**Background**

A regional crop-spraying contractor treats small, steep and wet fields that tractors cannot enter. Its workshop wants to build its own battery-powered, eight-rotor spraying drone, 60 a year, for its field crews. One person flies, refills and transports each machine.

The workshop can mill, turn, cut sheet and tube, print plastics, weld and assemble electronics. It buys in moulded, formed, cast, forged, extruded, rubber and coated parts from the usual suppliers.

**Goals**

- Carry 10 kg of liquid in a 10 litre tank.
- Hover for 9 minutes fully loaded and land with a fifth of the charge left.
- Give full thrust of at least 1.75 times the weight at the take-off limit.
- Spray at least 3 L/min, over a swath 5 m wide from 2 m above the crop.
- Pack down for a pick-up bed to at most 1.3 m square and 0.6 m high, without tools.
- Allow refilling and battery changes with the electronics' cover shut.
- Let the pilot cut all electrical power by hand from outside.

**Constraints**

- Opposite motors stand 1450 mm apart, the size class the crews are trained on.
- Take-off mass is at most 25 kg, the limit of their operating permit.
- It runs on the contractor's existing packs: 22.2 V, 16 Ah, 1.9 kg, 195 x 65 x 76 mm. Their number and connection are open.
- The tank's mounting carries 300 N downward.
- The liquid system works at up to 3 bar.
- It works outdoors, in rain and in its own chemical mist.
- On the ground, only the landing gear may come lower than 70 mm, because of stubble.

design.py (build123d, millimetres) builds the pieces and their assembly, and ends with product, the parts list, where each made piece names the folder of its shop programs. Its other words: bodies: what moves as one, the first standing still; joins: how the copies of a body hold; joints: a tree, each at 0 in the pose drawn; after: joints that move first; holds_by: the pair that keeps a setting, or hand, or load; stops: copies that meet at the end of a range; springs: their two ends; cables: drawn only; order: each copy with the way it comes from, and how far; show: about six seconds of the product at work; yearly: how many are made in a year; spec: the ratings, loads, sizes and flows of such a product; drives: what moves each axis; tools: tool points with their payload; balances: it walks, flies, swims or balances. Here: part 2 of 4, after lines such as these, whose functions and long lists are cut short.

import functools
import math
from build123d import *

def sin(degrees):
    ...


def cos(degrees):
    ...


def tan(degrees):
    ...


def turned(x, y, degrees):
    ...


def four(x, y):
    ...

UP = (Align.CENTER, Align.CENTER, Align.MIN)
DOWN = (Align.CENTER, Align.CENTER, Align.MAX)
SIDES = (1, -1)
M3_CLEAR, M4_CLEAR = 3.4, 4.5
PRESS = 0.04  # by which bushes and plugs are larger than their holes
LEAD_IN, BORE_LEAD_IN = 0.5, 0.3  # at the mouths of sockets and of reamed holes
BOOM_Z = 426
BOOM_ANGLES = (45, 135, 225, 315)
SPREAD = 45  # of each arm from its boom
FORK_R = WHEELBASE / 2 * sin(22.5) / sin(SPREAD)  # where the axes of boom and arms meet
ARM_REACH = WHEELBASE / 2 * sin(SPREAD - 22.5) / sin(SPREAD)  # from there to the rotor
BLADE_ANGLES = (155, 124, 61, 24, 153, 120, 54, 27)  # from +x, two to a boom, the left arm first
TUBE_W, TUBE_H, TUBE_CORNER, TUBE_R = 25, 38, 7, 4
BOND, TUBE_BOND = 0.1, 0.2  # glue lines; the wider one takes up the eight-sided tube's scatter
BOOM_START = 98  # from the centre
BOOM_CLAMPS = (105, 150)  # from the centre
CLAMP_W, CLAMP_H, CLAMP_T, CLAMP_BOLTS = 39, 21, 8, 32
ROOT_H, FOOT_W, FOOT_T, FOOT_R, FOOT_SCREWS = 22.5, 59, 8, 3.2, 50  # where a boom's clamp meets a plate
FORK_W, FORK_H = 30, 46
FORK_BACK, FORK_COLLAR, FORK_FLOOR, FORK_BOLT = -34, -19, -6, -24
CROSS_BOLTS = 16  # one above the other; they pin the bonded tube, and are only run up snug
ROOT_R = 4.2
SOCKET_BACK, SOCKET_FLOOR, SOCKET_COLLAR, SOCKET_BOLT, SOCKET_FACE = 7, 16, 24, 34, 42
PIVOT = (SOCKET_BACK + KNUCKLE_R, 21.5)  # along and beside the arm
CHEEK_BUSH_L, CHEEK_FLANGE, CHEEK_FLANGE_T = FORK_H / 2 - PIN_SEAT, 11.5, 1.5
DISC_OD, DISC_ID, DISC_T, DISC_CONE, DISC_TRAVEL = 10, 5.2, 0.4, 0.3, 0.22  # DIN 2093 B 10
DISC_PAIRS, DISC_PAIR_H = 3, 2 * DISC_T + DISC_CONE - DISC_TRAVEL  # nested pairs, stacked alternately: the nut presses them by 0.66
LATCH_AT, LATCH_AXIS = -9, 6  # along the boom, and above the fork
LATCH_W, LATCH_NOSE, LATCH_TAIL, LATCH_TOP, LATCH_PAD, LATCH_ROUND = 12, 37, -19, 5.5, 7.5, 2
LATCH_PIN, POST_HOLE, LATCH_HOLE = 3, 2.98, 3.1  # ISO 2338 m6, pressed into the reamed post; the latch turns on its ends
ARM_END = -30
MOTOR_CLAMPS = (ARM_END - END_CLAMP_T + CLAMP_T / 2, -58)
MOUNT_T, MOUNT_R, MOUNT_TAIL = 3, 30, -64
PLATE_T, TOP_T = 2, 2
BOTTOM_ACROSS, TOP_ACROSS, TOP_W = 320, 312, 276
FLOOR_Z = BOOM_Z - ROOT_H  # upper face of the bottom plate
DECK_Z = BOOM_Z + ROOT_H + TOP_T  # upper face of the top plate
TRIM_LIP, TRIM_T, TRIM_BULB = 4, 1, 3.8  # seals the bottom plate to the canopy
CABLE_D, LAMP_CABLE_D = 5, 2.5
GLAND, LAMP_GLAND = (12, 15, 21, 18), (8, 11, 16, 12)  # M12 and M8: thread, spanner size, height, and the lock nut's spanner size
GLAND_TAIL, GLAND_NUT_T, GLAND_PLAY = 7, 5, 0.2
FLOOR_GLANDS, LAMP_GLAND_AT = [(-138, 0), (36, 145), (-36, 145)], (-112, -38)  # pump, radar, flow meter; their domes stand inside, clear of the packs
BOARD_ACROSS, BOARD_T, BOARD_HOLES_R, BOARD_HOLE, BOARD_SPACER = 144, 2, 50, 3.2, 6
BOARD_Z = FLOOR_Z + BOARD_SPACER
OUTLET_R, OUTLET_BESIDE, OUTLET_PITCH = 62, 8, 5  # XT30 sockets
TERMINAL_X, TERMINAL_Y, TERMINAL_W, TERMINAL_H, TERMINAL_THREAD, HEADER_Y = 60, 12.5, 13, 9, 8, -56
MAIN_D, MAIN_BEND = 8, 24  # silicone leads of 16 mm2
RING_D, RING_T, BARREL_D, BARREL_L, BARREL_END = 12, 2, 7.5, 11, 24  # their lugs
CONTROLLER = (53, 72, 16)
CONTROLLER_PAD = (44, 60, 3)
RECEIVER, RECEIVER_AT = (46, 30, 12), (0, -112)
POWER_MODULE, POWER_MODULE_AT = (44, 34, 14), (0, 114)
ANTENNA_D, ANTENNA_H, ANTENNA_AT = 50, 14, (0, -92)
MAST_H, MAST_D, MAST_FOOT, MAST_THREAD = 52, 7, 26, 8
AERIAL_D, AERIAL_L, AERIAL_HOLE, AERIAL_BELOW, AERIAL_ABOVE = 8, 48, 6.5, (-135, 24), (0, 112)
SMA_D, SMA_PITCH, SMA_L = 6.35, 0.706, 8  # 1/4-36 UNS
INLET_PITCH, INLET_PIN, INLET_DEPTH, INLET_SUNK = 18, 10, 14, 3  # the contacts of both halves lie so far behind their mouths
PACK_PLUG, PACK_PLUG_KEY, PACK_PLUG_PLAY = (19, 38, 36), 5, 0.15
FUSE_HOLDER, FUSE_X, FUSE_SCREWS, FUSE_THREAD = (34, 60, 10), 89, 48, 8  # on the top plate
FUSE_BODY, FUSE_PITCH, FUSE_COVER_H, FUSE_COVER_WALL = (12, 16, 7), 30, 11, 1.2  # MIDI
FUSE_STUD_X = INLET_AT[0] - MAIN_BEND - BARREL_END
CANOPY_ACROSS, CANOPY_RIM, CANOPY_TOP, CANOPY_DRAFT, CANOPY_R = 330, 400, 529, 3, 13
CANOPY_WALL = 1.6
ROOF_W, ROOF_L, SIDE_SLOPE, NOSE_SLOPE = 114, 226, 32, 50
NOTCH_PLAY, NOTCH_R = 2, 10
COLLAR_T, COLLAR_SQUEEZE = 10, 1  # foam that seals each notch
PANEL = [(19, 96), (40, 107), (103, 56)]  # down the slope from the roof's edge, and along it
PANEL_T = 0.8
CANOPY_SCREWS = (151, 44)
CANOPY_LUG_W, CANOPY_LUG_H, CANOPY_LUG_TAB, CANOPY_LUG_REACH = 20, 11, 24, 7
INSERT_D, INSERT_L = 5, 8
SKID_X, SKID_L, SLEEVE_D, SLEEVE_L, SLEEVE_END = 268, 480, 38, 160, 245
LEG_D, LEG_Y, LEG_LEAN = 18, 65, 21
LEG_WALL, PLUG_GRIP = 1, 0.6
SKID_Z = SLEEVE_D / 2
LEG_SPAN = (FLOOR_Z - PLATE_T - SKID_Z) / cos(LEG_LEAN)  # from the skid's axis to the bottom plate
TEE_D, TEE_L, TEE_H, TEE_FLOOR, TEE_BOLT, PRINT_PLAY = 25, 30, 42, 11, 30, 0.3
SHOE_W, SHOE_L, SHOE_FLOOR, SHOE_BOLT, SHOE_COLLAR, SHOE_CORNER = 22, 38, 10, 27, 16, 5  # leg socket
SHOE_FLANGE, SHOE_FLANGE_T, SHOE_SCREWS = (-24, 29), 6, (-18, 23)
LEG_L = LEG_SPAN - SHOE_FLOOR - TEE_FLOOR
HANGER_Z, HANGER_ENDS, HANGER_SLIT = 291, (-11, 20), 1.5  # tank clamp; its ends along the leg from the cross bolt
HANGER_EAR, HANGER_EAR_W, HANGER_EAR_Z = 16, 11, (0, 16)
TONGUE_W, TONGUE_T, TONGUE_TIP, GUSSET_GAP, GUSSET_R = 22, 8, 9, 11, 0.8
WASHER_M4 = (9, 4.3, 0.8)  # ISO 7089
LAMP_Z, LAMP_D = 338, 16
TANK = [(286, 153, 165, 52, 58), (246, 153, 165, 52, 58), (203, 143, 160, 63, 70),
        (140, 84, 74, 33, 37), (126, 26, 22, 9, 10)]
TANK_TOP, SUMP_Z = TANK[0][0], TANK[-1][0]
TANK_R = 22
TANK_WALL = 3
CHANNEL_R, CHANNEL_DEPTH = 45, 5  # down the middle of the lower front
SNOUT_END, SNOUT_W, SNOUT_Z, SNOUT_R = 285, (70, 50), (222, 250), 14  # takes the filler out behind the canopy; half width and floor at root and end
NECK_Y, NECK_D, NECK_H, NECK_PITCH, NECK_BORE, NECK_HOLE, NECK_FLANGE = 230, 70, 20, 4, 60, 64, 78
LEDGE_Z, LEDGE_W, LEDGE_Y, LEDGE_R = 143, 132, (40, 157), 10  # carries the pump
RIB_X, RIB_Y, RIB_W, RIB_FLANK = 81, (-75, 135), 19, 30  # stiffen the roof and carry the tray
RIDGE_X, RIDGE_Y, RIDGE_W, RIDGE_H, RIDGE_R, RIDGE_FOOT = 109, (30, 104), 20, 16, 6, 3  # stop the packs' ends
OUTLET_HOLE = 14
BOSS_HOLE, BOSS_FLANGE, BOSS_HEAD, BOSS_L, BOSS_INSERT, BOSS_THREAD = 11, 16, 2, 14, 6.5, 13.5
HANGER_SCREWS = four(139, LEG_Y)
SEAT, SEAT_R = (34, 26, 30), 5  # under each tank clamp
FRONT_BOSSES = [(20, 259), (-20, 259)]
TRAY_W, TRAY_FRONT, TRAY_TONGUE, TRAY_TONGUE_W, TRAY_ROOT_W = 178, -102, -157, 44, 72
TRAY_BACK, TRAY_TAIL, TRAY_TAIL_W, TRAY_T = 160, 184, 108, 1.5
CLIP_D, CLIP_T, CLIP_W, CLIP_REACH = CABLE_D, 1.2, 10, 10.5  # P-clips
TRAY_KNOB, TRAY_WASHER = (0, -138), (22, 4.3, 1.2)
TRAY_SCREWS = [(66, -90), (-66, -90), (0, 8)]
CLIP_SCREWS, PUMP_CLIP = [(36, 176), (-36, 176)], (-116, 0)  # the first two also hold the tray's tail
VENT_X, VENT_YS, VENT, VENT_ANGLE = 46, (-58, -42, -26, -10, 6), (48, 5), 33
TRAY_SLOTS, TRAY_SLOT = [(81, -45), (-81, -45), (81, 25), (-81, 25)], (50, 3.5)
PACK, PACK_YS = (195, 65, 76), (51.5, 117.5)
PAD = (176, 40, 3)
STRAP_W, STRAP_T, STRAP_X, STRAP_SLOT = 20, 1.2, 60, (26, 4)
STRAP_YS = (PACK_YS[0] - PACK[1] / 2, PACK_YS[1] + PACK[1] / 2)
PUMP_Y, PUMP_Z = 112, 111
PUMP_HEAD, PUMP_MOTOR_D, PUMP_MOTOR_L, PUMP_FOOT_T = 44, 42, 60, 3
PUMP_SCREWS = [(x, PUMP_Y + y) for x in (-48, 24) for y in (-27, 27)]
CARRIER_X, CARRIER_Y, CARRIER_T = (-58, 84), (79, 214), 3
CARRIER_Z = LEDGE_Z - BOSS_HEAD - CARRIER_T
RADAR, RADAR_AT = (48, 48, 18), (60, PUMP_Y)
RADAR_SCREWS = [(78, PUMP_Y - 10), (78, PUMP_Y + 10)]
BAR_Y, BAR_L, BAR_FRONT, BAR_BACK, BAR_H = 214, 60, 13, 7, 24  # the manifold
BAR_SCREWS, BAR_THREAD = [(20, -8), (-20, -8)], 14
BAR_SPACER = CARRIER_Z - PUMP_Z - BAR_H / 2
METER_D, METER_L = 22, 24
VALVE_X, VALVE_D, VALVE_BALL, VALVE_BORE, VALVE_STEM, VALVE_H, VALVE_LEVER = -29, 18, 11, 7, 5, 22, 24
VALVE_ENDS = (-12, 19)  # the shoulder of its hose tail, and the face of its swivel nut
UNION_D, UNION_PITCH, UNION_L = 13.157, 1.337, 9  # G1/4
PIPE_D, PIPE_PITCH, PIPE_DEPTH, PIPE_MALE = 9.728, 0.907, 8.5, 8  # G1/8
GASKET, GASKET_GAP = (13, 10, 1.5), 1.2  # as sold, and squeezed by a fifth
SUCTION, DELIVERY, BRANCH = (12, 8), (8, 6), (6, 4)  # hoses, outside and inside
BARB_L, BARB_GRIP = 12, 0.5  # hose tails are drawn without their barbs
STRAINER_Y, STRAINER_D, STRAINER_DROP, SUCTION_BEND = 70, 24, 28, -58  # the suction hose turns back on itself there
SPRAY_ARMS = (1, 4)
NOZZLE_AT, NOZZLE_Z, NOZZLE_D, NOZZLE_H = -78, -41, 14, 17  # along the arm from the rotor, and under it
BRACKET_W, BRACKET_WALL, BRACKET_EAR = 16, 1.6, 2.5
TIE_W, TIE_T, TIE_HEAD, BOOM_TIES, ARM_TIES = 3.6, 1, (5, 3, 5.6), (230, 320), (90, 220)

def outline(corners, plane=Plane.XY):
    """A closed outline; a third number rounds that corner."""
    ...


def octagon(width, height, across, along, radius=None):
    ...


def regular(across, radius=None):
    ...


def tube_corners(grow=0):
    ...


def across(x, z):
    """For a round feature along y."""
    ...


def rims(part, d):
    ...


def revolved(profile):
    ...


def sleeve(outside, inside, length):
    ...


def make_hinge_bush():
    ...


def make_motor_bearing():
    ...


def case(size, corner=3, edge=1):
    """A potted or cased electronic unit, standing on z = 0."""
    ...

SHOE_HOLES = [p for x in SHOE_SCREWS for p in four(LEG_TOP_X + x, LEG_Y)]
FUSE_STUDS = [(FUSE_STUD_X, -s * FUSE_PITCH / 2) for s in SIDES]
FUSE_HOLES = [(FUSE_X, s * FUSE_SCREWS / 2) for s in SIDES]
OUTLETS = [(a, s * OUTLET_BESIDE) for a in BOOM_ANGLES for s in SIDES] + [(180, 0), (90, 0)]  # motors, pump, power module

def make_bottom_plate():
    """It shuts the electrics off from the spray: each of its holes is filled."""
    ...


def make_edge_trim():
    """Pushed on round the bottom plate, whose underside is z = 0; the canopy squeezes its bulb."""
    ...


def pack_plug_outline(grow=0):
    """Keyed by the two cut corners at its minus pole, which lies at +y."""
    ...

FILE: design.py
def make_battery_plug():
    """The pack's half, which is always live: its two sleeves lie deep in the keyed insulator, whose face is z = 0."""
    with BuildPart() as plug:
        extrude(pack_plug_outline(), -PACK_PLUG[2])
        chamfer(plug.faces().sort_by(Axis.Z)[-1].edges(), LEAD_IN)
        with Locations(*[(0, s * INLET_PITCH / 2) for s in SIDES]):
            CounterBoreHole(INLET_PIN / 2, INLET_PIN / 2 + PACK_PLUG_PLAY, INLET_SUNK, INLET_DEPTH)
    return plug.part


FUSE_TERMINALS = [(x - FUSE_X, y) for x, y in FUSE_STUDS]


def make_fuse_holder():
    """With the fuse, whose blades lie flush on its two M6 terminals."""
    with BuildPart() as holder:
        add(case(FUSE_HOLDER, 3, LEAD_IN))
        with Locations((FUSE_STUD_X - FUSE_X, 0, FUSE_HOLDER[2])):
            Box(*FUSE_BODY, align=UP)
        with Locations(*[(x, y, FUSE_HOLDER[2]) for x, y in FUSE_TERMINALS]):
            Cylinder(3, TERMINAL_THREAD, align=DOWN, mode=Mode.SUBTRACT)
        with Locations(*[(0, y) for _, y in FUSE_HOLES]):
            Cylinder(2, FUSE_THREAD, align=UP, mode=Mode.SUBTRACT)
    return holder.part


def make_fuse_cover():
    """It clips over the holder, fuse and lugs, and is notched for the two leads."""
    (length, width, base), wall = FUSE_HOLDER, FUSE_COVER_WALL
    with BuildPart() as cover:
        with Locations((0, 0, base / 2)):
            add(case((length + 2 * wall, width + 2 * wall, base / 2 + FUSE_COVER_H), 3 + wall))
        with BuildSketch():
            RectangleRounded(length, width, 3)
        extrude(amount=base + FUSE_COVER_H - wall, mode=Mode.SUBTRACT)
        with BuildSketch(Plane.YZ):
            with Locations(*[(y, base / 2) for _, y in FUSE_STUDS]):
                SlotCenterToCenter(base + BARREL_D, MAIN_D + 1, rotation=90)
        extrude(amount=length, mode=Mode.SUBTRACT)
    return cover.part


def make_flight_controller():
    return case(CONTROLLER, 4, 1.5)


def pad(size):
    with BuildPart() as foam:
        with BuildSketch():
            RectangleRounded(size[0], size[1], 4)
        extrude(amount=size[2])
    return foam.part


def make_controller_pad():
    return pad(CONTROLLER_PAD)


def make_battery_pad():
    return pad(PAD)


def make_receiver():
    return case(RECEIVER)


def make_power_module():
    return case(POWER_MODULE)


def make_antenna():
    return revolved([(0, 0), (ANTENNA_D / 2, 0), (ANTENNA_D / 2, ANTENNA_H, 6), (0, ANTENNA_H)])


def make_antenna_mast():
    foot, rod = MAST_FOOT / 2, MAST_D / 2
    return revolved([(2, 0), (foot, 0), (foot, 1.5), (rod, 3), (rod, MAST_H - 3), (foot, MAST_H - 1.5), (foot, MAST_H), (0, MAST_H), (0, MAST_THREAD), (2, MAST_THREAD)])


def make_aerial():
    """A whip on an SMA bulkhead socket; the panel's outer face is z = 0."""
    return revolved([(0, -SMA_L), (SMA_D / 2, -SMA_L), (SMA_D / 2, 0), (AERIAL_D / 2 + 1, 0), (AERIAL_D / 2 + 1, 8), (AERIAL_D / 2, 10), (AERIAL_D / 2 - 1, AERIAL_L, 2), (0, AERIAL_L)])


def make_aerial_nut():
    with BuildPart() as nut:
        with BuildSketch():
            RegularPolygon(4, 6, major_radius=False)
            Circle(SMA_D / 2, mode=Mode.SUBTRACT)
        extrude(amount=2)
    return nut.part


def make_battery():
    with BuildPart() as pack:
        Box(*PACK, align=UP)
        fillet(pack.edges().filter_by(Axis.X), 4)
    return pack.part


def make_battery_strap():
    """Round both packs and under the tray, whose upper face is z = 0."""
    top, (front, back) = PAD[2] + PACK[2], STRAP_YS
    loop = lambda t: [(front - t, -TRAY_T - t), (back + t, -TRAY_T - t), (back + t, top + t, 4 + t), (front - t, top + t, 4 + t)]
    with BuildPart() as strap:
        extrude(outline(loop(STRAP_T), Plane.YZ), STRAP_W / 2, both=True)
        extrude(outline(loop(0), Plane.YZ), STRAP_W / 2, both=True, mode=Mode.SUBTRACT)
    return strap.part


def gland(size, cable_d):
    """Tightened on its cable; its sealing ring lies on the panel at z = 0."""
    d, flats, height, _ = size
    with BuildPart() as body:
        revolve(outline([(0, -GLAND_TAIL), (d / 2 - 0.7, -GLAND_TAIL), (d / 2, 0.7 - GLAND_TAIL), (d / 2, 0), (flats / 2 - 0.1, 0), (flats / 2 - 0.1, 1),
                         (0.45 * flats, 1), (0.45 * flats, height, 0.25 * flats), (0, height)], Plane.XZ), Axis.Z)
        for start, end in ((1, 0.24 * height), (0.29 * height, 0.64 * height)):  # the hexagons of body and dome nut
            with BuildSketch(Plane.XY.offset(start)):
                RegularPolygon(flats / 2, 6, major_radius=False)
            extrude(amount=end - start)
        Hole(cable_d / 2)
    return body.part


def gland_nut(size):
    d, *_, flats = size
    with BuildPart() as nut:
        with BuildSketch():
            RegularPolygon(flats / 2, 6, major_radius=False)
            Circle(d / 2, mode=Mode.SUBTRACT)
        extrude(amount=GLAND_NUT_T)
    return nut.part


# ---------------------------------------------------------------- canopy
CANOPY_H = CANOPY_TOP - CANOPY_RIM


def canopy_body(inset=0, below=0):
    """The faceted form with rounded edges, its rim on z = 0."""
    deep = 20 + below
    with BuildPart() as body:
        core = CANOPY_ACROSS + 2 * (deep * tan(CANOPY_DRAFT) - CANOPY_R / cos(CANOPY_DRAFT))
        extrude(outline(regular(core), Plane.XY.offset(-deep)), deep + CANOPY_H - CANOPY_R, taper=CANOPY_DRAFT)
        for s in SIDES:
            for edge, normal in (((s * ROOF_W / 2, 0, CANOPY_H), (s * sin(SIDE_SLOPE), 0, cos(SIDE_SLOPE))),
                                 ((0, s * ROOF_L / 2, CANOPY_H), (0, s * sin(NOSE_SLOPE), cos(NOSE_SLOPE)))):
                split(bisect_by=Plane(edge, z_dir=normal).offset(-CANOPY_R), keep=Keep.BOTTOM)
        offset(amount=CANOPY_R - inset)
        split(bisect_by=Plane.XY.offset(-below), keep=Keep.TOP)
    return body.part


def notch_corners(grow=0, bottom=-2 * TUBE_H):
    """Round a boom and open to the rim, about the boom's axis."""
    side, top = TUBE_W / 2 + NOTCH_PLAY + grow, TUBE_H / 2 + NOTCH_PLAY + grow
    return [(side, top, NOTCH_R + grow), (-side, top, NOTCH_R + grow), (-side, bottom), (side, bottom)]


def make_boom_collar():
    """It stands on the edge trim, and the canopy's notch squeezes it."""
    with BuildPart() as collar:
        with BuildSketch():
            add(outline(notch_corners(COLLAR_SQUEEZE, TRIM_T - ROOT_H)))
            add(outline(tube_corners(BOND / 2)), mode=Mode.SUBTRACT)
        extrude(amount=COLLAR_T)
    return collar.part


def make_canopy():
    with BuildPart() as canopy:
        add(canopy_body())
        add(canopy_body(CANOPY_WALL, 1), mode=Mode.SUBTRACT)
        for angle in BOOM_ANGLES[:2]:
            square = Plane((0, 0, BOOM_Z - CANOPY_RIM), x_dir=(-sin(angle), cos(angle), 0), z_dir=(cos(angle), sin(angle), 0))
            extrude(outline(notch_corners(), square), CANOPY_ACROSS, both=True, mode=Mode.SUBTRACT)
    return canopy.part


def make_canopy_panel():
    with BuildPart() as panel:
        extrude(outline([(x, -y, 2) for x, y in PANEL] + [(x, y, 2) for x, y in reversed(PANEL)]), PANEL_T)
    return panel.part


def make_canopy_lug():
    """Bonded inside the skirt; the thumb screw's axis is z, the bottom plate z = 0."""
    wall = lambda z: CANOPY_ACROSS / 2 - (FLOOR_Z - CANOPY_RIM + z) * tan(CANOPY_DRAFT) - CANOPY_WALL / cos(CANOPY_DRAFT) - BOND - CANOPY_SCREWS[0]
    step = BOTTOM_ACROSS / 2 - TRIM_LIP - 0.5 - CANOPY_SCREWS[0]  # over the edge trim
    with BuildPart() as lug:
        extrude(outline([(-CANOPY_LUG_REACH, 0), (step, 0), (step, TRIM_T), (wall(TRIM_T), TRIM_T), (wall(CANOPY_LUG_TAB), CANOPY_LUG_TAB), (wall(CANOPY_LUG_TAB) - 2.5, CANOPY_LUG_TAB),
                         (wall(CANOPY_LUG_H) - 4, CANOPY_LUG_H, 3), (-CANOPY_LUG_REACH, CANOPY_LUG_H, 2)], Plane.XZ), CANOPY_LUG_W / 2, both=True)
        Hole((INSERT_D - PRESS) / 2)
    return lug.part


# ---------------------------------------------------------------- landing gear
HANGER_BOLT = (HANGER_Z - SKID_Z) / cos(LEG_LEAN)  # along the leg from the skid
LEG_BOLTS = (TEE_BOLT - TEE_FLOOR, HANGER_BOLT - TEE_FLOOR, LEG_L + SHOE_FLOOR - SHOE_BOLT)


def make_leg():
    with BuildPart() as leg:
        add(sleeve(LEG_D, LEG_D - 2 * LEG_WALL, LEG_L))
        with Locations(*[across(0, z) for z in LEG_BOLTS]):
            Cylinder(M3_CLEAR / 2, 2 * LEG_D, mode=Mode.SUBTRACT)
    return leg.part


def make_skid():
    with BuildPart() as skid:
        Cylinder(LEG_D / 2, SKID_L, rotation=(90, 0, 0))
        Cylinder(LEG_D / 2 - LEG_WALL, SKID_L, rotation=(90, 0, 0), mode=Mode.SUBTRACT)
        with Locations(*[(0, s * LEG_Y) for s in SIDES]):
            Cylinder(M3_CLEAR / 2, 2 * LEG_D, rotation=(0, 90, 0), mode=Mode.SUBTRACT)
    return skid.part


def make_skid_sleeve():
    return sleeve(SLEEVE_D, LEG_D + BOND, SLEEVE_L)


def make_skid_plug():
    bore = LEG_D / 2 - LEG_WALL + PLUG_GRIP / 2
    return revolved([(0, 0), (bore - 2.5, 0), (bore - 2.5, -10), (bore - 0.8, -10), (bore, -8.5), (bore, 0), (LEG_D / 2 - 0.2, 0), (LEG_D / 2 - 0.2, 2, 1), (0, 2)])


def make_skid_tee():
    """The skid lies along y, the leg along z."""
    with BuildPart() as tee:
        Cylinder(TEE_D / 2, TEE_L, rotation=(90, 0, 0))
        Cylinder(TEE_D / 2 - 0.5, TEE_H, align=UP)
        bolts = (Location((0, 0, 0), (0, 90, 0)), across(0, TEE_BOLT))
        with Locations(*bolts):  # flat seats for heads and nuts
            Cylinder(4, TEE_D + 0.5)
        Cylinder((LEG_D + PRINT_PLAY) / 2, TEE_L, rotation=(90, 0, 0), mode=Mode.SUBTRACT)
        with Locations((0, 0, TEE_FLOOR)):
            Cylinder((LEG_D + PRINT_PLAY) / 2, TEE_H, align=UP, mode=Mode.SUBTRACT)
        with Locations(*bolts):
            Cylinder(M3_CLEAR / 2, 2 * TEE_D, mode=Mode.SUBTRACT)
    return tee.part


def shoe_outline(plane=Plane.XY):
    """The leg's axis is upright here, so the flange leans."""
    half, (inner, outer) = SHOE_W / 2, SHOE_FLANGE
    under = lambda x: (x, -x * tan(LEG_LEAN) - SHOE_FLANGE_T / cos(LEG_LEAN), ROOT_R)
    flange = [turned(x, z, -LEG_LEAN) for x, z in ((outer, -SHOE_FLANGE_T), (outer, 0), (inner, 0), (inner, -SHOE_FLANGE_T))]
    return outline([(-half, -SHOE_L), (half, -SHOE_L), under(half), *[(*p, 1) for p in flange], under(-half)], plane)


def make_leg_socket():
    mouth = Plane.XY.offset(-SHOE_L)
    with BuildPart() as shoe:
        extrude(shoe_outline(Plane.XZ), SHOE_W / 2, both=True)
        with BuildSketch(mouth):
            with Locations(*four(SHOE_W / 2, SHOE_W / 2)):
                RegularPolygon(SHOE_CORNER, 4)
        extrude(amount=SHOE_L - SHOE_COLLAR, mode=Mode.SUBTRACT)
        with Locations(mouth):
            Cylinder(LEG_D / 2 + BOND, SHOE_L - SHOE_FLOOR, align=UP, mode=Mode.SUBTRACT)
        chamfer(rims(shoe, LEG_D + 2 * BOND).sort_by(Axis.Z)[0], LEAD_IN)
        with Locations(across(0, -SHOE_BOLT)):
            Cylinder(M3_CLEAR / 2, SHOE_W, mode=Mode.SUBTRACT)
        with Locations(*[Rot(0, LEG_LEAN, 0) * Pos(x, 0, 0) for x in SHOE_SCREWS]):  # M4
            Cylinder(2, SHOE_FLANGE_T + 2, align=DOWN, mode=Mode.SUBTRACT)
    return shoe.part


HANGER_X = SKID_X - (HANGER_Z - SKID_Z) * tan(LEG_LEAN)
PINCH_Z = sum(HANGER_EAR_Z) / 2


def make_tank_clamp():
    """A slit collar, bolted through the leg, with a level tongue that lies on the tank between two gussets; the origin is on the leg's axis."""
    leg, screw, under = Rot(0, -LEG_LEAN, 0), HANGER_SCREWS[0][0] - HANGER_X, TANK_TOP + BOSS_HEAD - HANGER_Z
    (low, high), (ear_low, ear_high), tip, seat = HANGER_ENDS, HANGER_EAR_Z, screw - TONGUE_TIP, under + TONGUE_T
    with BuildPart() as clamp:
        extrude(outline([(tip, under), (-under * tan(LEG_LEAN), under), turned(0, high, LEG_LEAN), (*turned(-TEE_D / 2 - 1, high, LEG_LEAN), 3), (tip, seat + 2, 2)], Plane.XZ),
                TONGUE_W / 2, both=True)
        with BuildSketch(Plane.XY.offset(seat)):  # between the gussets
            with Locations((tip, 0)):
                SlotCenterToCenter(2 * TONGUE_TIP, GUSSET_GAP)
        extrude(amount=2 * high, mode=Mode.SUBTRACT)
        floor = clamp.faces().filter_by(Plane.XY).sort_by(Axis.Z)[1]
        fillet(floor.edges().sort_by(Axis.X)[1:], GUSSET_R)
        with Locations(leg * Pos(0, 0, low)):
            Cylinder(TEE_D / 2, high - low, align=UP)
        Cylinder(4, TEE_D + 0.5, rotation=(90, 0, 0))  # flat seats for head and nut
        Cylinder(M3_CLEAR / 2, 2 * TEE_D, rotation=(90, 0, 0), mode=Mode.SUBTRACT)
        extrude(outline([(0, ear_low), (HANGER_EAR + 5, ear_low, 5), (HANGER_EAR + 5, ear_high, 5), (0, ear_high)], Plane(leg * Plane.XZ.location)), HANGER_EAR_W / 2, both=True)
        with Locations(leg):
            Cylinder(LEG_D / 2 + 0.05, 4 * high, mode=Mode.SUBTRACT)
            with Locations((HANGER_EAR, 0, PINCH_Z)):
                Box(2 * HANGER_EAR, HANGER_SLIT, 4 * high, mode=Mode.SUBTRACT)
                Cylinder(M3_CLEAR / 2, HANGER_EAR_W, rotation=(90, 0, 0), mode=Mode.SUBTRACT)
        with Locations((screw, 0, under)):
            Cylinder(M4_CLEAR / 2, TONGUE_T, align=UP, mode=Mode.SUBTRACT)
    return clamp.part


def make_status_lamp():
    """Its saddle lies on a leg, whose axis is z."""
    with BuildPart() as lamp:
        with Locations((LEG_D / 2 + 2, 0)):
            Box(8, 10, 16)
        with Locations(across(LEG_D / 2 + LAMP_D / 2 + 2, -2)):
            Cylinder(LAMP_D / 2, 14)
        Cylinder(LEG_D / 2 + BOND, 20, mode=Mode.SUBTRACT)
    return lamp.part


# ---------------------------------------------------------------- tank and spray system
def tank_faces():
    """The planes that bound the tank, each with its normal outward."""
    rings = [[Vector(x, y, z) for x, y in octagon(2 * w, 2 * l, a, b)] for z, w, l, a, b in TANK]
    planes = [Plane.XY.offset(TANK_TOP), Plane((0, 0, SUMP_Z), z_dir=(0, 0, -1))]
    for upper, lower in zip(rings, rings[1:]):
        for k in range(8):
            edge, middle = upper[k] - upper[k - 1], (lower[k] + lower[k - 1]) / 2
            planes.append(Plane(upper[k], z_dir=(middle - upper[k]).cross(edge)))
    return planes


def snout_faces():
    (root, end), (low, high), rear = SNOUT_W, SNOUT_Z, TANK[0][2]
    return [Plane.XY.offset(TANK_TOP), Plane((0, SNOUT_END, 0), z_dir=(0, 1, 0)), Plane((0, rear - 3 * TANK_R, 0), z_dir=(0, -1, 0)),
            Plane((0, rear, low), z_dir=(0, high - low, rear - SNOUT_END)), *[Plane((s * root, rear, 0), z_dir=(s * (SNOUT_END - rear), root - end, 0)) for s in SIDES]]


def faceted(planes, radius, inset):
    """What lies behind the planes, with rounded edges."""
    with BuildPart() as body:
        Box(4 * TANK_TOP, 4 * TANK_TOP, 4 * TANK_TOP)
        for plane in planes:
            split(bisect_by=plane.offset(-radius), keep=Keep.BOTTOM)
        offset(amount=radius - inset)
    return body.part


def ridge(inset):
    """With its rounded foot, on the roof at z = 0."""
    width, length = RIDGE_W - 2 * inset, RIDGE_Y[1] - RIDGE_Y[0] - 2 * inset
    with BuildPart() as part:
        for grow, height in ((RIDGE_FOOT + inset + 0.5, -TANK_WALL), (0, RIDGE_H)):
            with BuildSketch():
                RectangleRounded(width + 2 * grow, length + 2 * grow, RIDGE_R + 1 - inset + grow)
            extrude(amount=height)
        fillet(part.faces().sort_by(Axis.Z)[-1].edges(), RIDGE_R - inset)
        fillet(part.faces().filter_by(Plane.XY).sort_by(Axis.Z)[1].inner_wires()[0].edges(), RIDGE_FOOT + inset)
    return part.part


def tank_body(inset=0):
    roof, (upper, lower) = TANK_TOP - inset, [Vector(0, -length, z) for z, _, length, *_ in TANK[2:4]]
    with BuildPart() as ledge:
        with Locations((0, sum(LEDGE_Y) / 2, LEDGE_Z + inset)):
            Box(LEDGE_W - 2 * inset, LEDGE_Y[1] - LEDGE_Y[0] - 2 * inset, 90, align=UP)
        fillet(ledge.edges(), LEDGE_R - inset)
    with BuildPart() as seats:
        with Locations(*[(x, y, roof) for x, y in four(TANK[0][1] - 1 - SEAT[0] / 2, LEG_Y)]):
            Box(*[size - 2 * inset for size in SEAT], align=DOWN)
        fillet(seats.edges(), SEAT_R - inset)
    hull, snout, stop = faceted(tank_faces(), TANK_R, inset), faceted(snout_faces(), SNOUT_R, inset), ridge(inset)
    with BuildPart() as body:
        add(hull)
        with BuildSketch(Plane(upper, x_dir=(1, 0, 0), z_dir=lower - upper)):
            with Locations((0, CHANNEL_R - CHANNEL_DEPTH)):
                Circle(CHANNEL_R + inset)
        extrude(amount=2 * (lower - upper).length, both=True, mode=Mode.SUBTRACT)
        add([ledge.part, seats.part, snout])
        with Locations(*[(s * RIDGE_X, sum(RIDGE_Y) / 2, roof) for s in SIDES]):
            add(stop)
        with BuildSketch(Plane.XY.offset(roof)):
            with Locations(*[(s * RIB_X, sum(RIB_Y) / 2) for s in SIDES]):
                SlotOverall(*[size - 2 * inset * tan(RIB_FLANK / 2) for size in (RIB_Y[1] - RIB_Y[0], RIB_W)], rotation=90)
        extrude(amount=BOSS_HEAD, taper=90 - RIB_FLANK)
    return body.part


TOP_BOSSES = HANGER_SCREWS + TRAY_SCREWS + CLIP_SCREWS + [TRAY_KNOB, PUMP_CLIP]
BOSS_PLACES = ([Pos(x, y, TANK_TOP) for x, y in TOP_BOSSES] + [Pos(x, y, LEDGE_Z) * Rot(180, 0, 0) for x, y in PUMP_SCREWS]
               + [Pos(x, -TANK[0][2], z) * Rot(90, 0, 0) for x, z in FRONT_BOSSES])


def make_tank():
    """Heights are from the floor. It holds 10.8 litres under its roof."""
    outside, inside = tank_body(), tank_body(TANK_WALL)
    with BuildPart() as tank:
        add(outside)
        add(inside, mode=Mode.SUBTRACT)
        with Locations(*BOSS_PLACES):
            Cylinder(BOSS_HOLE / 2, 3 * TANK_WALL, mode=Mode.SUBTRACT)
        with Locations((0, NECK_Y, TANK_TOP)):
            Cylinder(NECK_HOLE / 2, 3 * TANK_WALL, mode=Mode.SUBTRACT)
        with Locations((0, 0, SUMP_Z)):
            Cylinder(OUTLET_HOLE / 2, 3 * TANK_WALL, mode=Mode.SUBTRACT)
    return tank.part


def make_tank_boss():
    """Its flange is welded to the tank's outside, which is z = 0."""
    spigot, floor = BOSS_HOLE / 2 - 0.1, BOSS_HEAD - BOSS_THREAD
    return revolved([(0, -BOSS_L), (spigot - 1, -BOSS_L), (spigot, 1 - BOSS_L), (spigot, 0), (BOSS_FLANGE / 2, 0), (BOSS_FLANGE / 2 - 1, BOSS_HEAD),
                     (BOSS_INSERT / 2, BOSS_HEAD), (BOSS_INSERT / 2, floor), (0, floor)])


def make_boss_insert():
    # Its knurl is left out
    return revolved([(2, BOSS_HEAD), (2, BOSS_HEAD - BOSS_THREAD), (BOSS_INSERT / 2, BOSS_HEAD - BOSS_THREAD), (BOSS_INSERT / 2, BOSS_HEAD)])


def make_filler_neck():
    """Spin-welded into the tank's top, which is z = 0."""
    bore, spigot, neck = NECK_BORE / 2, NECK_HOLE / 2 - 0.1, NECK_D / 2
    return revolved([(bore, -TANK_WALL), (spigot - 0.5, -TANK_WALL), (spigot, 0.5 - TANK_WALL), (spigot, 0), (NECK_FLANGE / 2, 0), (NECK_FLANGE / 2, 2.5),
                     (neck, 2.5), (neck, NECK_H - 1), (neck - 1, NECK_H), (bore, NECK_H)])


def make_tank_cap():
    """The neck's top is z = 0."""
    with BuildPart() as cap:
        revolve(outline([(0, 0), (NECK_D / 2, 0), (NECK_D / 2, -16), (NECK_D / 2 + 3, -16), (NECK_D / 2 + 3, 3, 2), (6, 3), (6, 7, 1), (0, 7)], Plane.XZ), Axis.Z)
        with Locations((0, 0, -7)), PolarLocations(NECK_D / 2 + 3, 12):  # grip ribs
            Cylinder(1.5, 14)
    return cap.part


def make_tray():
    side, root, tip = TRAY_W / 2, TRAY_ROOT_W / 2, TRAY_TONGUE_W / 2
    half = [(tip, TRAY_TONGUE, 4), (root, TRAY_FRONT, 4), (side, TRAY_FRONT, 3), (side, TRAY_BACK, 3), (TRAY_TAIL_W / 2, TRAY_BACK, 4), (TRAY_TAIL_W / 2, TRAY_TAIL, 4)]
    with BuildPart() as tray:
        with BuildSketch():
            add(outline(half + [(-x, y, r) for x, y, r in reversed(half)]))
            for s in SIDES:
                with Locations(*[(s * VENT_X, y) for y in VENT_YS]):
                    SlotOverall(*VENT, rotation=-s * VENT_ANGLE, mode=Mode.SUBTRACT)
            with Locations(*TRAY_SLOTS):
                SlotOverall(*TRAY_SLOT, rotation=90, mode=Mode.SUBTRACT)
            with Locations(*[(s * STRAP_X, y) for s in SIDES for y in (STRAP_YS[0] - STRAP_T / 2, STRAP_YS[1] + STRAP_T / 2)]):
                SlotOverall(*STRAP_SLOT, mode=Mode.SUBTRACT)
            with Locations(*TRAY_SCREWS, *CLIP_SCREWS, TRAY_KNOB):
                Circle(M4_CLEAR / 2, mode=Mode.SUBTRACT)
        extrude(amount=TRAY_T)
    return tray.part


def make_cable_clip():
    """Screwed shut; the screw's axis is z, and the cable runs along y."""
    eye = (CLIP_REACH, CLIP_D / 2 + CLIP_T)
    with BuildPart() as clip:
        with BuildSketch(Plane.XZ):
            with Locations((-CLIP_W / 2, 0)):
                Rectangle(CLIP_REACH + CLIP_W / 2, 2 * CLIP_T, align=Align.MIN)
            with Locations(eye):
                Circle(eye[1])
                Circle(CLIP_D / 2, mode=Mode.SUBTRACT)
        extrude(amount=CLIP_W / 2, both=True)
        fillet(clip.edges().filter_by(Axis.Z).group_by(Axis.X)[0], 0.4 * CLIP_W)
        Cylinder(2.2, CLIP_W, mode=Mode.SUBTRACT)
    return clip.part


BAR_HOLES = [(x, BAR_Y + y) for x, y in BAR_SCREWS]


def make_pump_plate():
    with BuildPart() as plate:
        with BuildSketch():
            (left, right), (front, back) = CARRIER_X, CARRIER_Y
            tail, waist = BAR_L / 2, PUMP_Y + 35
            add(outline([(left, front, 5), (right, front, 5), (right, waist, 10), (tail, waist + 20, 10), (tail, back, 5), (-tail, back, 5), (-tail, waist + 20, 10), (left, waist, 10)]))
            for holes, d in ((PUMP_SCREWS + BAR_HOLES, M4_CLEAR), (RADAR_SCREWS, M3_CLEAR)):
                with Locations(*holes):
                    Circle(d / 2, mode=Mode.SUBTRACT)
        extrude(amount=CARRIER_T)
    return plate.part


PUMP_RISE = CARRIER_Z - PUMP_Z
PUMP_END = -PUMP_HEAD / 2 - PUMP_MOTOR_L
CRANK_X = -PUMP_HEAD / 2 + 7


def make_pump():
    """The shaft lies along x; the valve chamber joins the G1/4 inlet at -y to the hose tail at +y."""
    with BuildPart() as pump:
        with BuildSketch(Plane.YZ):
            RectangleRounded(PUMP_HEAD, PUMP_HEAD, 8)
        extrude(amount=PUMP_HEAD / 2, both=True)
        with BuildSketch(Plane.YZ.offset(-PUMP_HEAD / 2)):
            Circle(PUMP_MOTOR_D / 2)
        extrude(amount=-PUMP_MOTOR_L)
        with BuildSketch(Plane.XY.offset(PUMP_RISE)):  # foot
            with Locations(((PUMP_SCREWS[0][0] + PUMP_SCREWS[-1][0]) / 2, 0)):
                RectangleRounded(84, 66, 6)
            with Locations(*[(x, y - PUMP_Y) for x, y in PUMP_SCREWS]):
                Circle(M4_CLEAR / 2, mode=Mode.SUBTRACT)
        extrude(amount=-PUMP_FOOT_T)
        with Locations((-15, 0, PUMP_RISE - PUMP_FOOT_T)):
            Box(66, 20, 8, align=DOWN)
        for s, stub, length, bore in ((1, UNION_D, UNION_L, SUCTION[1]), (-1, DELIVERY[1] + BARB_GRIP, BARB_L + 1, DELIVERY[1])):
            with Locations(Rot(s * 90, 0, 0)):
                Cylinder(stub / 2, PUMP_HEAD / 2 + length, align=UP)
                Cylinder(bore / 2 - 1, PUMP_HEAD / 2 + length, align=UP, mode=Mode.SUBTRACT)
        Cylinder(15, 8, rotation=(0, 90, 0), mode=Mode.SUBTRACT)
        with Locations(Pos(PUMP_END, 0, 0) * Rot(0, 90, 0)):  # the rotor's room
            add(revolved([(0, 0), (1.5, 0), (1.5, 2), (2.5, 2), (2.5, 8), (12.5, 8), (12.5, 50), (2.5, 50), (2.5, 62), (12, 62), (12, 72), (0, 72)]), mode=Mode.SUBTRACT)
    return pump.part


def make_pump_rotor():
    """Magnet rotor, shaft and the eccentric that works the diaphragm; along z."""
    with BuildPart() as rotor:
        revolve(outline([(0, 2.1), (2.48, 2.1), (2.48, 9), (12, 9), (12, 49), (2.48, 49), (2.48, 71.9), (0, 71.9)], Plane.XZ), Axis.Z)
        with Locations((1.5, 0, CRANK_X - PUMP_END)):
            Cylinder(8, 6)
    return rotor.part


ELBOW_REACH = UNION_L - VALVE_X - VALVE_ENDS[1]

SUCTION_ENDS = (VALVE_X + VALVE_ENDS[0], -STRAINER_D / 2 - 1)  # at the valve and at the strainer
DELIVERY_FROM = PUMP_Y + PUMP_HEAD / 2 + 1
DELIVERY_L = BAR_Y - BAR_FRONT - GASKET_GAP - METER_L - DELIVERY_FROM


def make_outlet_elbow():
    """Welded under the sump; its spigot ends flush with the tank's floor, and its G1/4 stub points to -x."""
    drop = SUMP_Z - PUMP_Z
    with BuildPart() as elbow:
        revolve(outline([(0, -drop - 8), (8, -drop - 8), (8, -3), (12, -3), (12, 0), (OUTLET_HOLE / 2 - 0.1, 0), (OUTLET_HOLE / 2 - 0.1, TANK_WALL), (0, TANK_WALL)], Plane.XZ), Axis.Z)
        with Locations(Pos(0, 0, -drop) * Rot(0, -90, 0)):
            Cylinder(UNION_D / 2, ELBOW_REACH, align=UP)
            Cylinder(VALVE_BORE / 2, ELBOW_REACH, align=UP, mode=Mode.SUBTRACT)
        with Locations((0, 0, -drop - 4)):
            Cylinder(5, 2 * drop, align=UP, mode=Mode.SUBTRACT)
    return elbow.part


def make_valve_body():
    """The line runs along x through the ball's centre, and the stem along z."""
    (shoulder, face), tail = VALVE_ENDS, (SUCTION[1] + BARB_GRIP) / 2
    with BuildPart() as body:
        revolve(outline([(shoulder - BARB_L, 0), (shoulder - BARB_L, tail), (shoulder, tail), (shoulder, VALVE_D / 2 - 0.5, 2), (face - 1, VALVE_D / 2 - 0.5), (face - 1, 0)]), Axis.X)
        with BuildSketch(Plane.YZ.offset(face)):
            RegularPolygon(VALVE_D / 2, 6, major_radius=False)
        extrude(amount=-UNION_L - 1)
        Cylinder(VALVE_STEM, VALVE_H - 8, align=UP)
        revolve(outline([(shoulder - BARB_L, 0), (shoulder - BARB_L, SUCTION[1] / 2 - 1), (shoulder, SUCTION[1] / 2 - 1), (shoulder, VALVE_BORE / 2),
                         (face - UNION_L, VALVE_BORE / 2), (face - UNION_L, UNION_D / 2), (face, UNION_D / 2), (face, 0)]), Axis.X, mode=Mode.SUBTRACT)
        Sphere(VALVE_BALL / 2 + 0.1, mode=Mode.SUBTRACT)
        Cylinder(VALVE_STEM / 2 + 0.1, VALVE_H, align=UP, mode=Mode.SUBTRACT)
    return body.part


def make_valve_handle():
    """With its stem and ball, open."""
    with BuildPart() as handle:
        Sphere(VALVE_BALL / 2)
        Cylinder(VALVE_STEM / 2, VALVE_H, align=UP)
        Cylinder(VALVE_BORE / 2, VALVE_D, rotation=(0, 90, 0), mode=Mode.SUBTRACT)
        with BuildSketch(Plane.XY.offset(VALVE_H)):
            Circle(VALVE_STEM)
            SlotOverall(VALVE_LEVER, VALVE_STEM)
        extrude(amount=-7.7)
    return handle.part


def make_strainer():
    """Its hose tail points to -x, its G1/4 outlet to +y; the ribbed bowl under it unscrews by hand."""
    r, tail, outlet = STRAINER_D / 2, BARB_L - SUCTION_ENDS[1], PUMP_Y - PUMP_HEAD / 2 - STRAINER_Y
    with BuildPart() as strainer:
        revolve(outline([(0, 12), (0, -STRAINER_DROP), (r - 2, -STRAINER_DROP, 4), (r - 2, -12), (r, -12), (r, 12, 2)], Plane.XZ), Axis.Z)
        with Locations((0, 0, -18)), PolarLocations(r - 2, 6):
            Cylinder(1, 12)
        for turn, d, reach in ((Rot(0, -90, 0), SUCTION[1] + BARB_GRIP, tail), (Rot(-90, 0, 0), VALVE_D, outlet)):
            with Locations(turn):
                Cylinder(d / 2, reach, align=UP)
                Cylinder(SUCTION[1] / 2 - 1, reach, align=UP, mode=Mode.SUBTRACT)
        with Locations(Pos(0, outlet, 0) * Rot(90, 0, 0)):
            Cylinder(UNION_D / 2, UNION_L, align=UP, mode=Mode.SUBTRACT)
        with Locations((0, 0, 5)):
            Cylinder(r - 4, STRAINER_DROP + 2, align=DOWN, mode=Mode.SUBTRACT)
    return strainer.part


def make_suction_hose():
    """Its free bend takes up the tank's scatter and the pump's shaking."""
    with BuildPart() as hose:
        with BuildLine():
            Line((SUCTION_ENDS[0], 0), (SUCTION_BEND, 0))
            TangentArc((SUCTION_BEND, 0), (SUCTION_BEND, STRAINER_Y), tangent=(-1, 0))
            Line((SUCTION_BEND, STRAINER_Y), (SUCTION_ENDS[1], STRAINER_Y))
        with BuildSketch(Plane.YZ.offset(SUCTION_ENDS[0])):
            Circle(SUCTION[0] / 2)
            Circle(SUCTION[1] / 2, mode=Mode.SUBTRACT)
        sweep()
    return hose.part


def make_delivery_hose():
    return sleeve(*DELIVERY, DELIVERY_L)


def hose_clip(hose):
    with BuildPart() as clip:
        Cylinder(hose[0] / 2 + 0.6, 6)
        with Locations((hose[0] / 2 + 2, 0)):  # the screw's housing
            Box(4, 7, 6)
        Cylinder(hose[0] / 2, 6, mode=Mode.SUBTRACT)
    return clip.part


BAR_OUTLET = BAR_L / 2 + 4


def make_spray_manifold():
    """A G1/8 inlet at -y feeds a push-in outlet at each end."""
    with BuildPart() as manifold:
        extrude(outline([(x, y, 2) for x, y in ((BAR_L / 2, BAR_BACK), (-BAR_L / 2, BAR_BACK), (-BAR_L / 2, -BAR_FRONT), (BAR_L / 2, -BAR_FRONT))]), BAR_H / 2, both=True)
        with Locations(Rot(0, 90, 0)):
            Cylinder(BRANCH[0] / 2 + 2, 2 * BAR_OUTLET)
            Cylinder(BRANCH[1] / 2, 2 * BAR_OUTLET, mode=Mode.SUBTRACT)
        with Locations(Pos(0, -BAR_FRONT, 0) * Rot(-90, 0, 0)):
            Cylinder(PIPE_D / 2, PIPE_DEPTH, align=UP, mode=Mode.SUBTRACT)
            Cylinder(BRANCH[1] / 2 + 0.5, BAR_FRONT + 1, align=UP, mode=Mode.SUBTRACT)
        with Locations(*[(x, y, BAR_H / 2) for x, y in BAR_SCREWS]):  # M4
            Cylinder(2, BAR_THREAD, align=DOWN, mode=Mode.SUBTRACT)
    return manifold.part


def pipe_fitting(flats, height):
    """A G1/8 stub under a hexagon, which bears on its gasket at z = 0."""
    with BuildPart() as fitting:
        with BuildSketch():
            RegularPolygon(flats / 2, 6, major_radius=False)
        extrude(amount=height)
        Cylinder(PIPE_D / 2, PIPE_MALE, align=DOWN)
    return fitting.part


def make_nozzle():
    with BuildPart() as nozzle:
        add(pipe_fitting(13, 5))
        revolve(outline([(0, 5), (6, 5), (6, 10), (4, 11), (4, 14, 2), (0, 14)], Plane.XZ), Axis.Z)
        revolve(outline([(0, -PIPE_MALE), (2.5, -PIPE_MALE), (2.5, 10), (0.8, 12), (0.8, 14), (0, 14)], Plane.XZ), Axis.Z, mode=Mode.SUBTRACT)
        with Locations((0, 0, 14)):  # the slit that spreads the fan
            Box(10, 1, 1.5, align=DOWN, mode=Mode.SUBTRACT)
    return nozzle.part


def make_flow_meter():
    with BuildPart() as meter:
        add(pipe_fitting(13, 4))
        tail = (DELIVERY[1] + BARB_GRIP) / 2
        revolve(outline([(0, 4), (METER_D / 2, 4, 2), (METER_D / 2, METER_L, 2), (tail, METER_L), (tail, METER_L + BARB_L), (0, METER_L + BARB_L)], Plane.XZ), Axis.Z)
        Hole(DELIVERY[1] / 2 - 1)
    return meter.part


def make_nozzle_body():
    """It stands in the bracket's stirrup, and the nozzle is screwed up into it; its push-in inlet points to -x."""
    with BuildPart() as body:
        revolve(outline([(0, 0), (NOZZLE_D / 2, 0), (NOZZLE_D / 2, NOZZLE_H, 2), (0, NOZZLE_H)], Plane.XZ), Axis.Z)
        with Locations(Pos(0, 0, NOZZLE_H - BRANCH[0]) * Rot(0, -90, 0)):
            Cylinder(BRANCH[0] / 2 + 1.5, NOZZLE_D, align=UP)
            Cylinder(BRANCH[1] / 2, NOZZLE_D, align=UP, mode=Mode.SUBTRACT)
        Cylinder(PIPE_D / 2, PIPE_MALE - 1, align=UP, mode=Mode.SUBTRACT)
        Cylinder(2.5, NOZZLE_H - 3, align=UP, mode=Mode.SUBTRACT)
    return body.part


def make_nozzle_bracket():
    """Bonded round an arm, which runs along x; its stirrup hangs under it."""
    inside, ring = NOZZLE_D / 2 + PRINT_PLAY, -TUBE_H / 2 - TUBE_BOND - BRACKET_WALL
    side = inside + BRACKET_EAR
    with BuildPart() as bracket:
        with BuildSketch(Plane.YZ):
            add(outline(tube_corners(TUBE_BOND + BRACKET_WALL)))
            add(outline([(-side, 0), (-side, NOZZLE_Z, 2), (side, NOZZLE_Z, 2), (side, 0)]))
            add(outline(tube_corners(TUBE_BOND)), mode=Mode.SUBTRACT)
            add(outline([(-inside, ring), (-inside, NOZZLE_Z + BRACKET_EAR), (inside, NOZZLE_Z + BRACKET_EAR), (inside, ring)]), mode=Mode.SUBTRACT)
        extrude(amount=BRACKET_W / 2, both=True)
        with Locations((0, 0, NOZZLE_Z)):
            Cylinder(PIPE_D / 2 + PRINT_PLAY, BRACKET_EAR, align=UP, mode=Mode.SUBTRACT)
    return bracket.part


def make_hose_tie():
    """Round a tube, whose axis is z, and the hose under it, on which its head lies."""
    def loop(grow):
        x, y = BRANCH[0] / 2 + grow / 2, -TUBE_H / 2 - BRANCH[0] - grow
        return outline([*tube_corners(grow)[:6], (-x, y, BRANCH[0] / 2 + grow), (x, y, BRANCH[0] / 2 + grow)])

    with BuildPart() as tie:
        extrude(loop(TIE_T), TIE_W / 2, both=True)
        with Locations((0, -TUBE_H / 2 - BRANCH[0] - TIE_HEAD[1] / 2)):
            Box(*TIE_HEAD)
        extrude(loop(0), TIE_W / 2, both=True, mode=Mode.SUBTRACT)
    return tie.part


def make_radar():
    """It looks along +z."""
    with BuildPart() as radar:
        add(case(RADAR, 5, 2))
        with Locations(*[(x - RADAR_AT[0], y - RADAR_AT[1]) for x, y in RADAR_SCREWS]):
            Cylinder(1.5, 8, align=UP, mode=Mode.SUBTRACT)
    return radar.part


# ---------------------------------------------------------------- standard parts
def socket_screw(d, length, head, key, depth):
    with BuildPart() as screw:
        revolve(outline([(0, -length), (0.38 * d, -length), (d / 2, 0.12 * d - length), *head, (0, head[-1][1])], Plane.XZ), Axis.Z)
        with BuildSketch(Plane.XY.offset(head[-1][1])):
            RegularPolygon(key / 2, 6, major_radius=False)
        extrude(amount=-depth, mode=Mode.SUBTRACT)
    return screw.part


def cap_screw(d, length):
    """ISO 4762"""
    r, key = {3: (2.75, 2.5), 4: (3.5, 3)}[d]
    return socket_screw(d, length, [(d / 2, 0), (r, 0), (r, 0.9 * d), (0.9 * r, d)], key, 0.55 * d)


def button_screw(d, length):
    """ISO 7380"""
    r, k, key = {3: (2.85, 1.65, 2), 4: (3.8, 2.2, 2.5), 6: (5.25, 3.3, 4)}[d]
    return socket_screw(d, length, [(d / 2, 0), (r, 0), (r, 0.15 * k), (0.85 * r, 0.55 * k), (0.45 * r, k)], key, 0.6 * k)


def countersunk_screw(length):
    """ISO 10642 M3"""
    return socket_screw(3, length, [(1.5, -1.86), (3.36, 0)], 2, 1.1)


def lock_nut(d):
    """ISO 10511"""
    flats, body, height = {3: (5.5, 2.4, 4), 5: (8, 4.7, 6.2)}[d]
    with BuildPart() as nut:
        with BuildSketch():
            RegularPolygon(flats / 2, 6, major_radius=False)
        extrude(amount=body)
        Cylinder(0.45 * flats, height, align=UP)
        Hole(d / 2)
    return nut.part


def spring_pin(d, length):
    """ISO 8752, as it sits in its hole, from z = 0 down"""
    with BuildPart() as pin:
        revolve(outline([(0.3 * d, 0), (0.3 * d, -length), (0.4 * d, -length), (d / 2, 0.2 * d - length), (d / 2, -0.2 * d), (0.4 * d, 0)], Plane.XZ), Axis.Z)
        with Locations((0, -d / 2)):
            Box(0.12 * d, d, length, align=DOWN, mode=Mode.SUBTRACT)
    return pin.part


def make_latch_pin():
    """ISO 2338, standing on z = 0"""
    with BuildPart() as pin:
        Cylinder(LATCH_PIN / 2, LATCH_W, align=UP)
        chamfer(rims(pin, LATCH_PIN), BORE_LEAD_IN)
    return pin.part


def make_lug_insert():
    with BuildPart() as insert:
        Cylinder(INSERT_D / 2, INSERT_L, align=DOWN)
        Hole(2)
    return insert.part


def make_thumb_screw():
    with BuildPart() as screw:
        revolve(outline([(0, -10), (1.6, -10), (2, -9.6), (2, 0), (4, 0), (4, 6), (8, 6), (8, 9.5), (0, 9.5)], Plane.XZ), Axis.Z)
        with Locations((0, 0, 8)), PolarLocations(8, 20):  # knurl
            Box(0.8, 0.8, 5, rotation=(0, 0, 45), mode=Mode.SUBTRACT)
    return screw.part


# ---------------------------------------------------------------- places
OVER = Rot(180, 0, 0)
BOOMS = [Pos(0, 0, BOOM_Z) * Rot(0, 0, a) for a in BOOM_ANGLES]
FORKS = [boom * Pos(FORK_R, 0, 0) for boom in BOOMS]
HANDS = SIDES * len(BOOMS)  # 1: the left arm, seen from the centre, whose rotor turns anticlockwise
ARMS = [fork * Rot(0, 0, s * SPREAD) for fork in FORKS for s in SIDES]
SOCKETS = [arm if s > 0 else arm * OVER for arm, s in zip(ARMS, HANDS)]
PIVOTS = [arm * Pos(PIVOT[0], s * PIVOT[1], 0) for arm, s in zip(ARMS, HANDS)]
LATCHES = [fork * flip * Pos(LATCH_AT, 0, FORK_H / 2 + LATCH_AXIS) for fork in FORKS for flip in (Location(), OVER)]
TIPS = [arm * Pos(ARM_REACH, 0, 0) for arm in ARMS]
MOTORS = [tip * Pos(0, 0, CLAMP_H + MOUNT_T) for tip in TIPS]
CONTROLLERS = [tip * Pos(0, 0, CLAMP_H) * OVER for tip in TIPS]
ROTORS = [Pos(motor.position) * Rot(0, 0, a) for motor, a in zip(MOTORS, BLADE_ANGLES)]
ROOT_CLAMPS = [boom * Pos(r, 0, 0) for boom in BOOMS for r in BOOM_CLAMPS]
END_CLAMPS, MOUNT_CLAMPS = ([tip * Pos(x, 0, 0) for tip in TIPS] for x in MOTOR_CLAMPS)
ABOVE, BELOW = Plane.YZ.location, OVER * Plane.YZ.location
GUARDS = [boom * Pos(BOOM_START, 0, 0) * Rot(0, 0, 180) * BELOW for boom in BOOMS] + [tip * Pos(ARM_END, 0, 0) * ABOVE for tip in TIPS]
CROSS = ([fork * Pos(FORK_BOLT, 0, s * CROSS_BOLTS / 2) * Rot(90, 0, 0) for fork in FORKS for s in SIDES]
         + [socket * Pos(SOCKET_BOLT, 0, s * CROSS_BOLTS / 2) * Rot(90, 0, 0) for socket in SOCKETS for s in SIDES])
GEAR = [Rot(0, 0, a) * Pos(SKID_X, 0, SKID_Z) for a in (0, 180)]
LEGS = [side * Pos(0, s * LEG_Y, 0) * Rot(0, -LEG_LEAN, 0) for side in GEAR for s in SIDES]
HANGERS = [Rot(0, 0, a) * Pos(HANGER_X, s * LEG_Y, HANGER_Z) for a in (0, 180) for s in SIDES]
PINCHES = [hanger * Rot(0, -LEG_LEAN, 0) * across(HANGER_EAR, PINCH_Z) for hanger in HANGERS]
GEAR_BOLTS = ([(leg * Rot(0, 90, 0), TEE_D + 0.5) for leg in LEGS]
              + [(leg * Pos(0, 0, z) * Rot(-s * 90, 0, 0), grip)
                 for z, grip in ((TEE_BOLT, TEE_D + 0.5), (HANGER_BOLT, TEE_D + 0.5), (LEG_SPAN - SHOE_BOLT, SHOE_W)) for leg, s in zip(LEGS, SIDES * 2)])
SKID_ENDS = [side * Rot(-s * 90, 0, 0) for side in GEAR for s in SIDES]
SOCKET_PLACES = [Rot(0, 0, a) * Pos(OUTLET_R, beside, BOARD_Z + BOARD_T) for a, beside in OUTLETS]
LUGS = [Rot(0, 0, a) * Pos(CANOPY_SCREWS[0], s * CANOPY_SCREWS[1], FLOOR_Z) for a in (0, 180) for s in SIDES]
TRAY_Z = TANK_TOP + BOSS_HEAD
PACK_Z = TRAY_Z + TRAY_T + PAD[2]
CLIPS = [Pos(x, y, TRAY_Z + TRAY_T) * Rot(0, 0, 0 if x > 0 else 180) for x, y in CLIP_SCREWS] + [Pos(*PUMP_CLIP, TRAY_Z)]
BAR = Pos(0, BAR_Y, PUMP_Z)
BAR_INLET = BAR * Pos(0, -BAR_FRONT, 0) * Rot(90, 0, 0)
REARWARD = Rot(-90, 0, 0)
VALVE = Pos(VALVE_X, 0, PUMP_Z) * REARWARD
NOZZLES = [TIPS[n - 1] * Pos(NOZZLE_AT, 0, 0) for n in SPRAY_ARMS]
TERMINAL_Z, FUSE_Z, PACK_PLUG_Z = BOARD_Z + BOARD_T + TERMINAL_H, DECK_Z + FUSE_HOLDER[2], FLOOR_Z + INLET_DEPTH
AERIALS = [Pos(*AERIAL_BELOW, FLOOR_Z - PLATE_T) * OVER, Pos(*AERIAL_ABOVE, DECK_Z)]
CHEEKS = [pivot * OVER * Pos(0, 0, FORK_H / 2 + CHEEK_FLANGE_T) for pivot in PIVOTS]  # under the cheek bushes, z down
DISCS = [Pos(0, 0, (k + k % 2) * DISC_PAIR_H) * Rot(180 * k, 0, 0) * Pos(0, 0, z) for k in range(DISC_PAIRS) for z in ((DISC_T, 0) if k % 2 else (0, DISC_T))]

if __name__ == "__main__":
    nut_m3, bush, bearing, screw_m4x8 = lock_nut(3), make_hinge_bush(), make_motor_bearing(), button_screw(4, 8)
    screw_m3x16, screw_m4x16, screw_m4x12, screw_m3x10 = cap_screw(3, 16), button_screw(4, 16), button_screw(4, 12), cap_screw(3, 10)

    def copies(piece, places):
        return [place * piece for place in places]

    def on(z, points, way=Location()):
        return [Pos(x, y, z) * way for x, y in points]

    assembly = Compound(children=[
        make_tank(),  # Tank-1
        *copies(make_tank_boss(), BOSS_PLACES),  # Tank boss
        *copies(make_boss_insert(), BOSS_PLACES),  # Boss insert
        Pos(0, NECK_Y, TANK_TOP) * make_filler_neck(),  # Filler neck-1
        Pos(0, NECK_Y, TANK_TOP + NECK_H) * make_tank_cap(),  # Tank cap-1
        Pos(0, 0, TRAY_Z) * make_tray(),  # Tray-1
        Pos(*TRAY_KNOB, TRAY_Z + TRAY_T) * sleeve(*TRAY_WASHER),  # Tray washer-1
        Pos(*TRAY_KNOB, TRAY_Z + TRAY_T + TRAY_WASHER[2]) * make_thumb_screw(),  # Tray knob, nylon patch-1
        *copies(screw_m4x12, on(TRAY_Z + TRAY_T, TRAY_SCREWS)),  # Tray screw, thread lock
        *copies(make_cable_clip(), CLIPS),  # Cable clip
        *copies(sleeve(*WASHER_M4), [clip * Pos(0, 0, 2 * CLIP_T) for clip in CLIPS]),  # Clip washer
        *copies(screw_m4x16, [clip * Pos(0, 0, 2 * CLIP_T + WASHER_M4[2]) for clip in CLIPS]),  # Clip screw, thread lock
        *copies(make_tank_clamp(), HANGERS),  # Tank clamp
        *copies(sleeve(*WASHER_M4), on(TRAY_Z + TONGUE_T, HANGER_SCREWS)),  # Tank washer
        *copies(screw_m4x16, on(TRAY_Z + TONGUE_T + WASHER_M4[2], HANGER_SCREWS) + on(CARRIER_Z - PUMP_FOOT_T, PUMP_SCREWS, OVER)),  # Tank screw, thread lock
        Pos(0, 0, SUMP_Z) * make_outlet_elbow(),  # Outlet elbow-1
        VALVE * make_valve_body(),  # Valve body-1
        VALVE * make_valve_handle(),  # Valve handle-1
        Pos(0, 0, CARRIER_Z) * make_pump_plate(),  # Pump plate-1
        Pos(0, PUMP_Y, PUMP_Z) * make_pump(),  # Pump-1
        Pos(PUMP_END, PUMP_Y, PUMP_Z) * Rot(0, 90, 0) * make_pump_rotor(),  # Pump rotor-1
        Pos(0, STRAINER_Y, PUMP_Z) * make_strainer(),  # Strainer-1
        Pos(0, 0, PUMP_Z) * make_suction_hose(),  # Suction hose-1
        Pos(0, DELIVERY_FROM, PUMP_Z) * REARWARD * make_delivery_hose(),  # Delivery hose-1
        *copies(hose_clip(SUCTION), on(PUMP_Z, [(x - 5, y) for x, y in zip(SUCTION_ENDS, (0, STRAINER_Y))], Rot(0, 90, 0))),  # Suction clip
        *copies(hose_clip(DELIVERY), on(PUMP_Z, [(0, DELIVERY_FROM + y) for y in (5, DELIVERY_L - 5)], REARWARD)),  # Delivery clip
        BAR * make_spray_manifold(),  # Spray manifold-1
        BAR_INLET * sleeve(*GASKET),  # Port gasket-1
        BAR_INLET * Pos(0, 0, GASKET_GAP) * make_flow_meter(),  # Flow meter-1
        *copies(sleeve(8, 4.3, BAR_SPACER), on(PUMP_Z + BAR_H / 2, BAR_HOLES)),  # Bar spacer
        *copies(cap_screw(4, 30), on(CARRIER_Z + CARRIER_T, BAR_HOLES)),  # Bar screw, nylon patch
        *copies(make_nozzle_bracket(), NOZZLES),  # Nozzle bracket
        *copies(make_nozzle_body(), [place * Pos(0, 0, NOZZLE_Z + BRACKET_EAR) for place in NOZZLES]),  # Nozzle body
        *copies(make_nozzle(), [place * Pos(0, 0, NOZZLE_Z) * Rot(0, 0, 90) * OVER for place in NOZZLES]),  # Nozzle
        *copies(make_hose_tie(), [boom * Pos(r, 0, 0) * ABOVE for boom in BOOMS[:2] for r in BOOM_TIES] + [ARMS[n - 1] * Pos(x, 0, 0) * ABOVE for n in SPRAY_ARMS for x in ARM_TIES]),  # Hose tie
        Pos(*RADAR_AT, CARRIER_Z) * OVER * make_radar(),  # Radar-1
        *copies(screw_m3x10, on(CARRIER_Z + CARRIER_T, RADAR_SCREWS)),  # Radar screw, nylon patch
        *copies(make_leg(), [leg * Pos(0, 0, TEE_FLOOR) for leg in LEGS]),  # Leg
        *copies(make_leg_socket(), [leg * Pos(0, 0, LEG_SPAN) for leg in LEGS]),  # Leg socket
        *copies(make_skid_tee(), LEGS),  # Skid tee
        *copies(make_skid(), [side * Rot(0, -LEG_LEAN, 0) for side in GEAR]),  # Skid
        *copies(make_skid_sleeve(), [end * Pos(0, 0, SLEEVE_END - SLEEVE_L) for end in SKID_ENDS]),  # Skid sleeve
        *copies(make_skid_plug(), [end * Pos(0, 0, SKID_L / 2) for end in SKID_ENDS]),  # Skid plug
        *copies(button_screw(3, 30), [place * Pos(0, 0, grip / 2) for place, grip in GEAR_BOLTS]),  # Gear bolt
        *copies(nut_m3, [place * OVER * Pos(0, 0, grip / 2) for place, grip in GEAR_BOLTS]),  # Gear nut
        *copies(screw_m3x16, [place * Pos(0, 0, HANGER_EAR_W / 2) for place in PINCHES]),  # Pinch screw
        *copies(nut_m3, [place * OVER * Pos(0, 0, HANGER_EAR_W / 2) for place in PINCHES]),  # Pinch nut
        LEGS[2] * Pos(0, 0, (LAMP_Z - SKID_Z) / cos(LEG_LEAN)) * make_status_lamp(),  # Status lamp-1
        Pos(0, 0, FLOOR_Z - PLATE_T) * make_bottom_plate(),  # Bottom plate-1
        *copies(screw_m4x8, on(FLOOR_Z, SHOE_HOLES)),  # Leg socket screw, thread lock
        Pos(0, 0, FLOOR_Z - PLATE_T) * make_edge_trim(),  # Edge trim-1
        *copies(gland(GLAND, CABLE_D), on(FLOOR_Z, FLOOR_GLANDS)),  # Cable gland
        *copies(gland_nut(GLAND), on(FLOOR_Z - PLATE_T, FLOOR_GLANDS, OVER)),  # Cable gland nut
        Pos(*LAMP_GLAND_AT, FLOOR_Z) * gland(LAMP_GLAND, LAMP_CABLE_D),  # Lamp gland-1
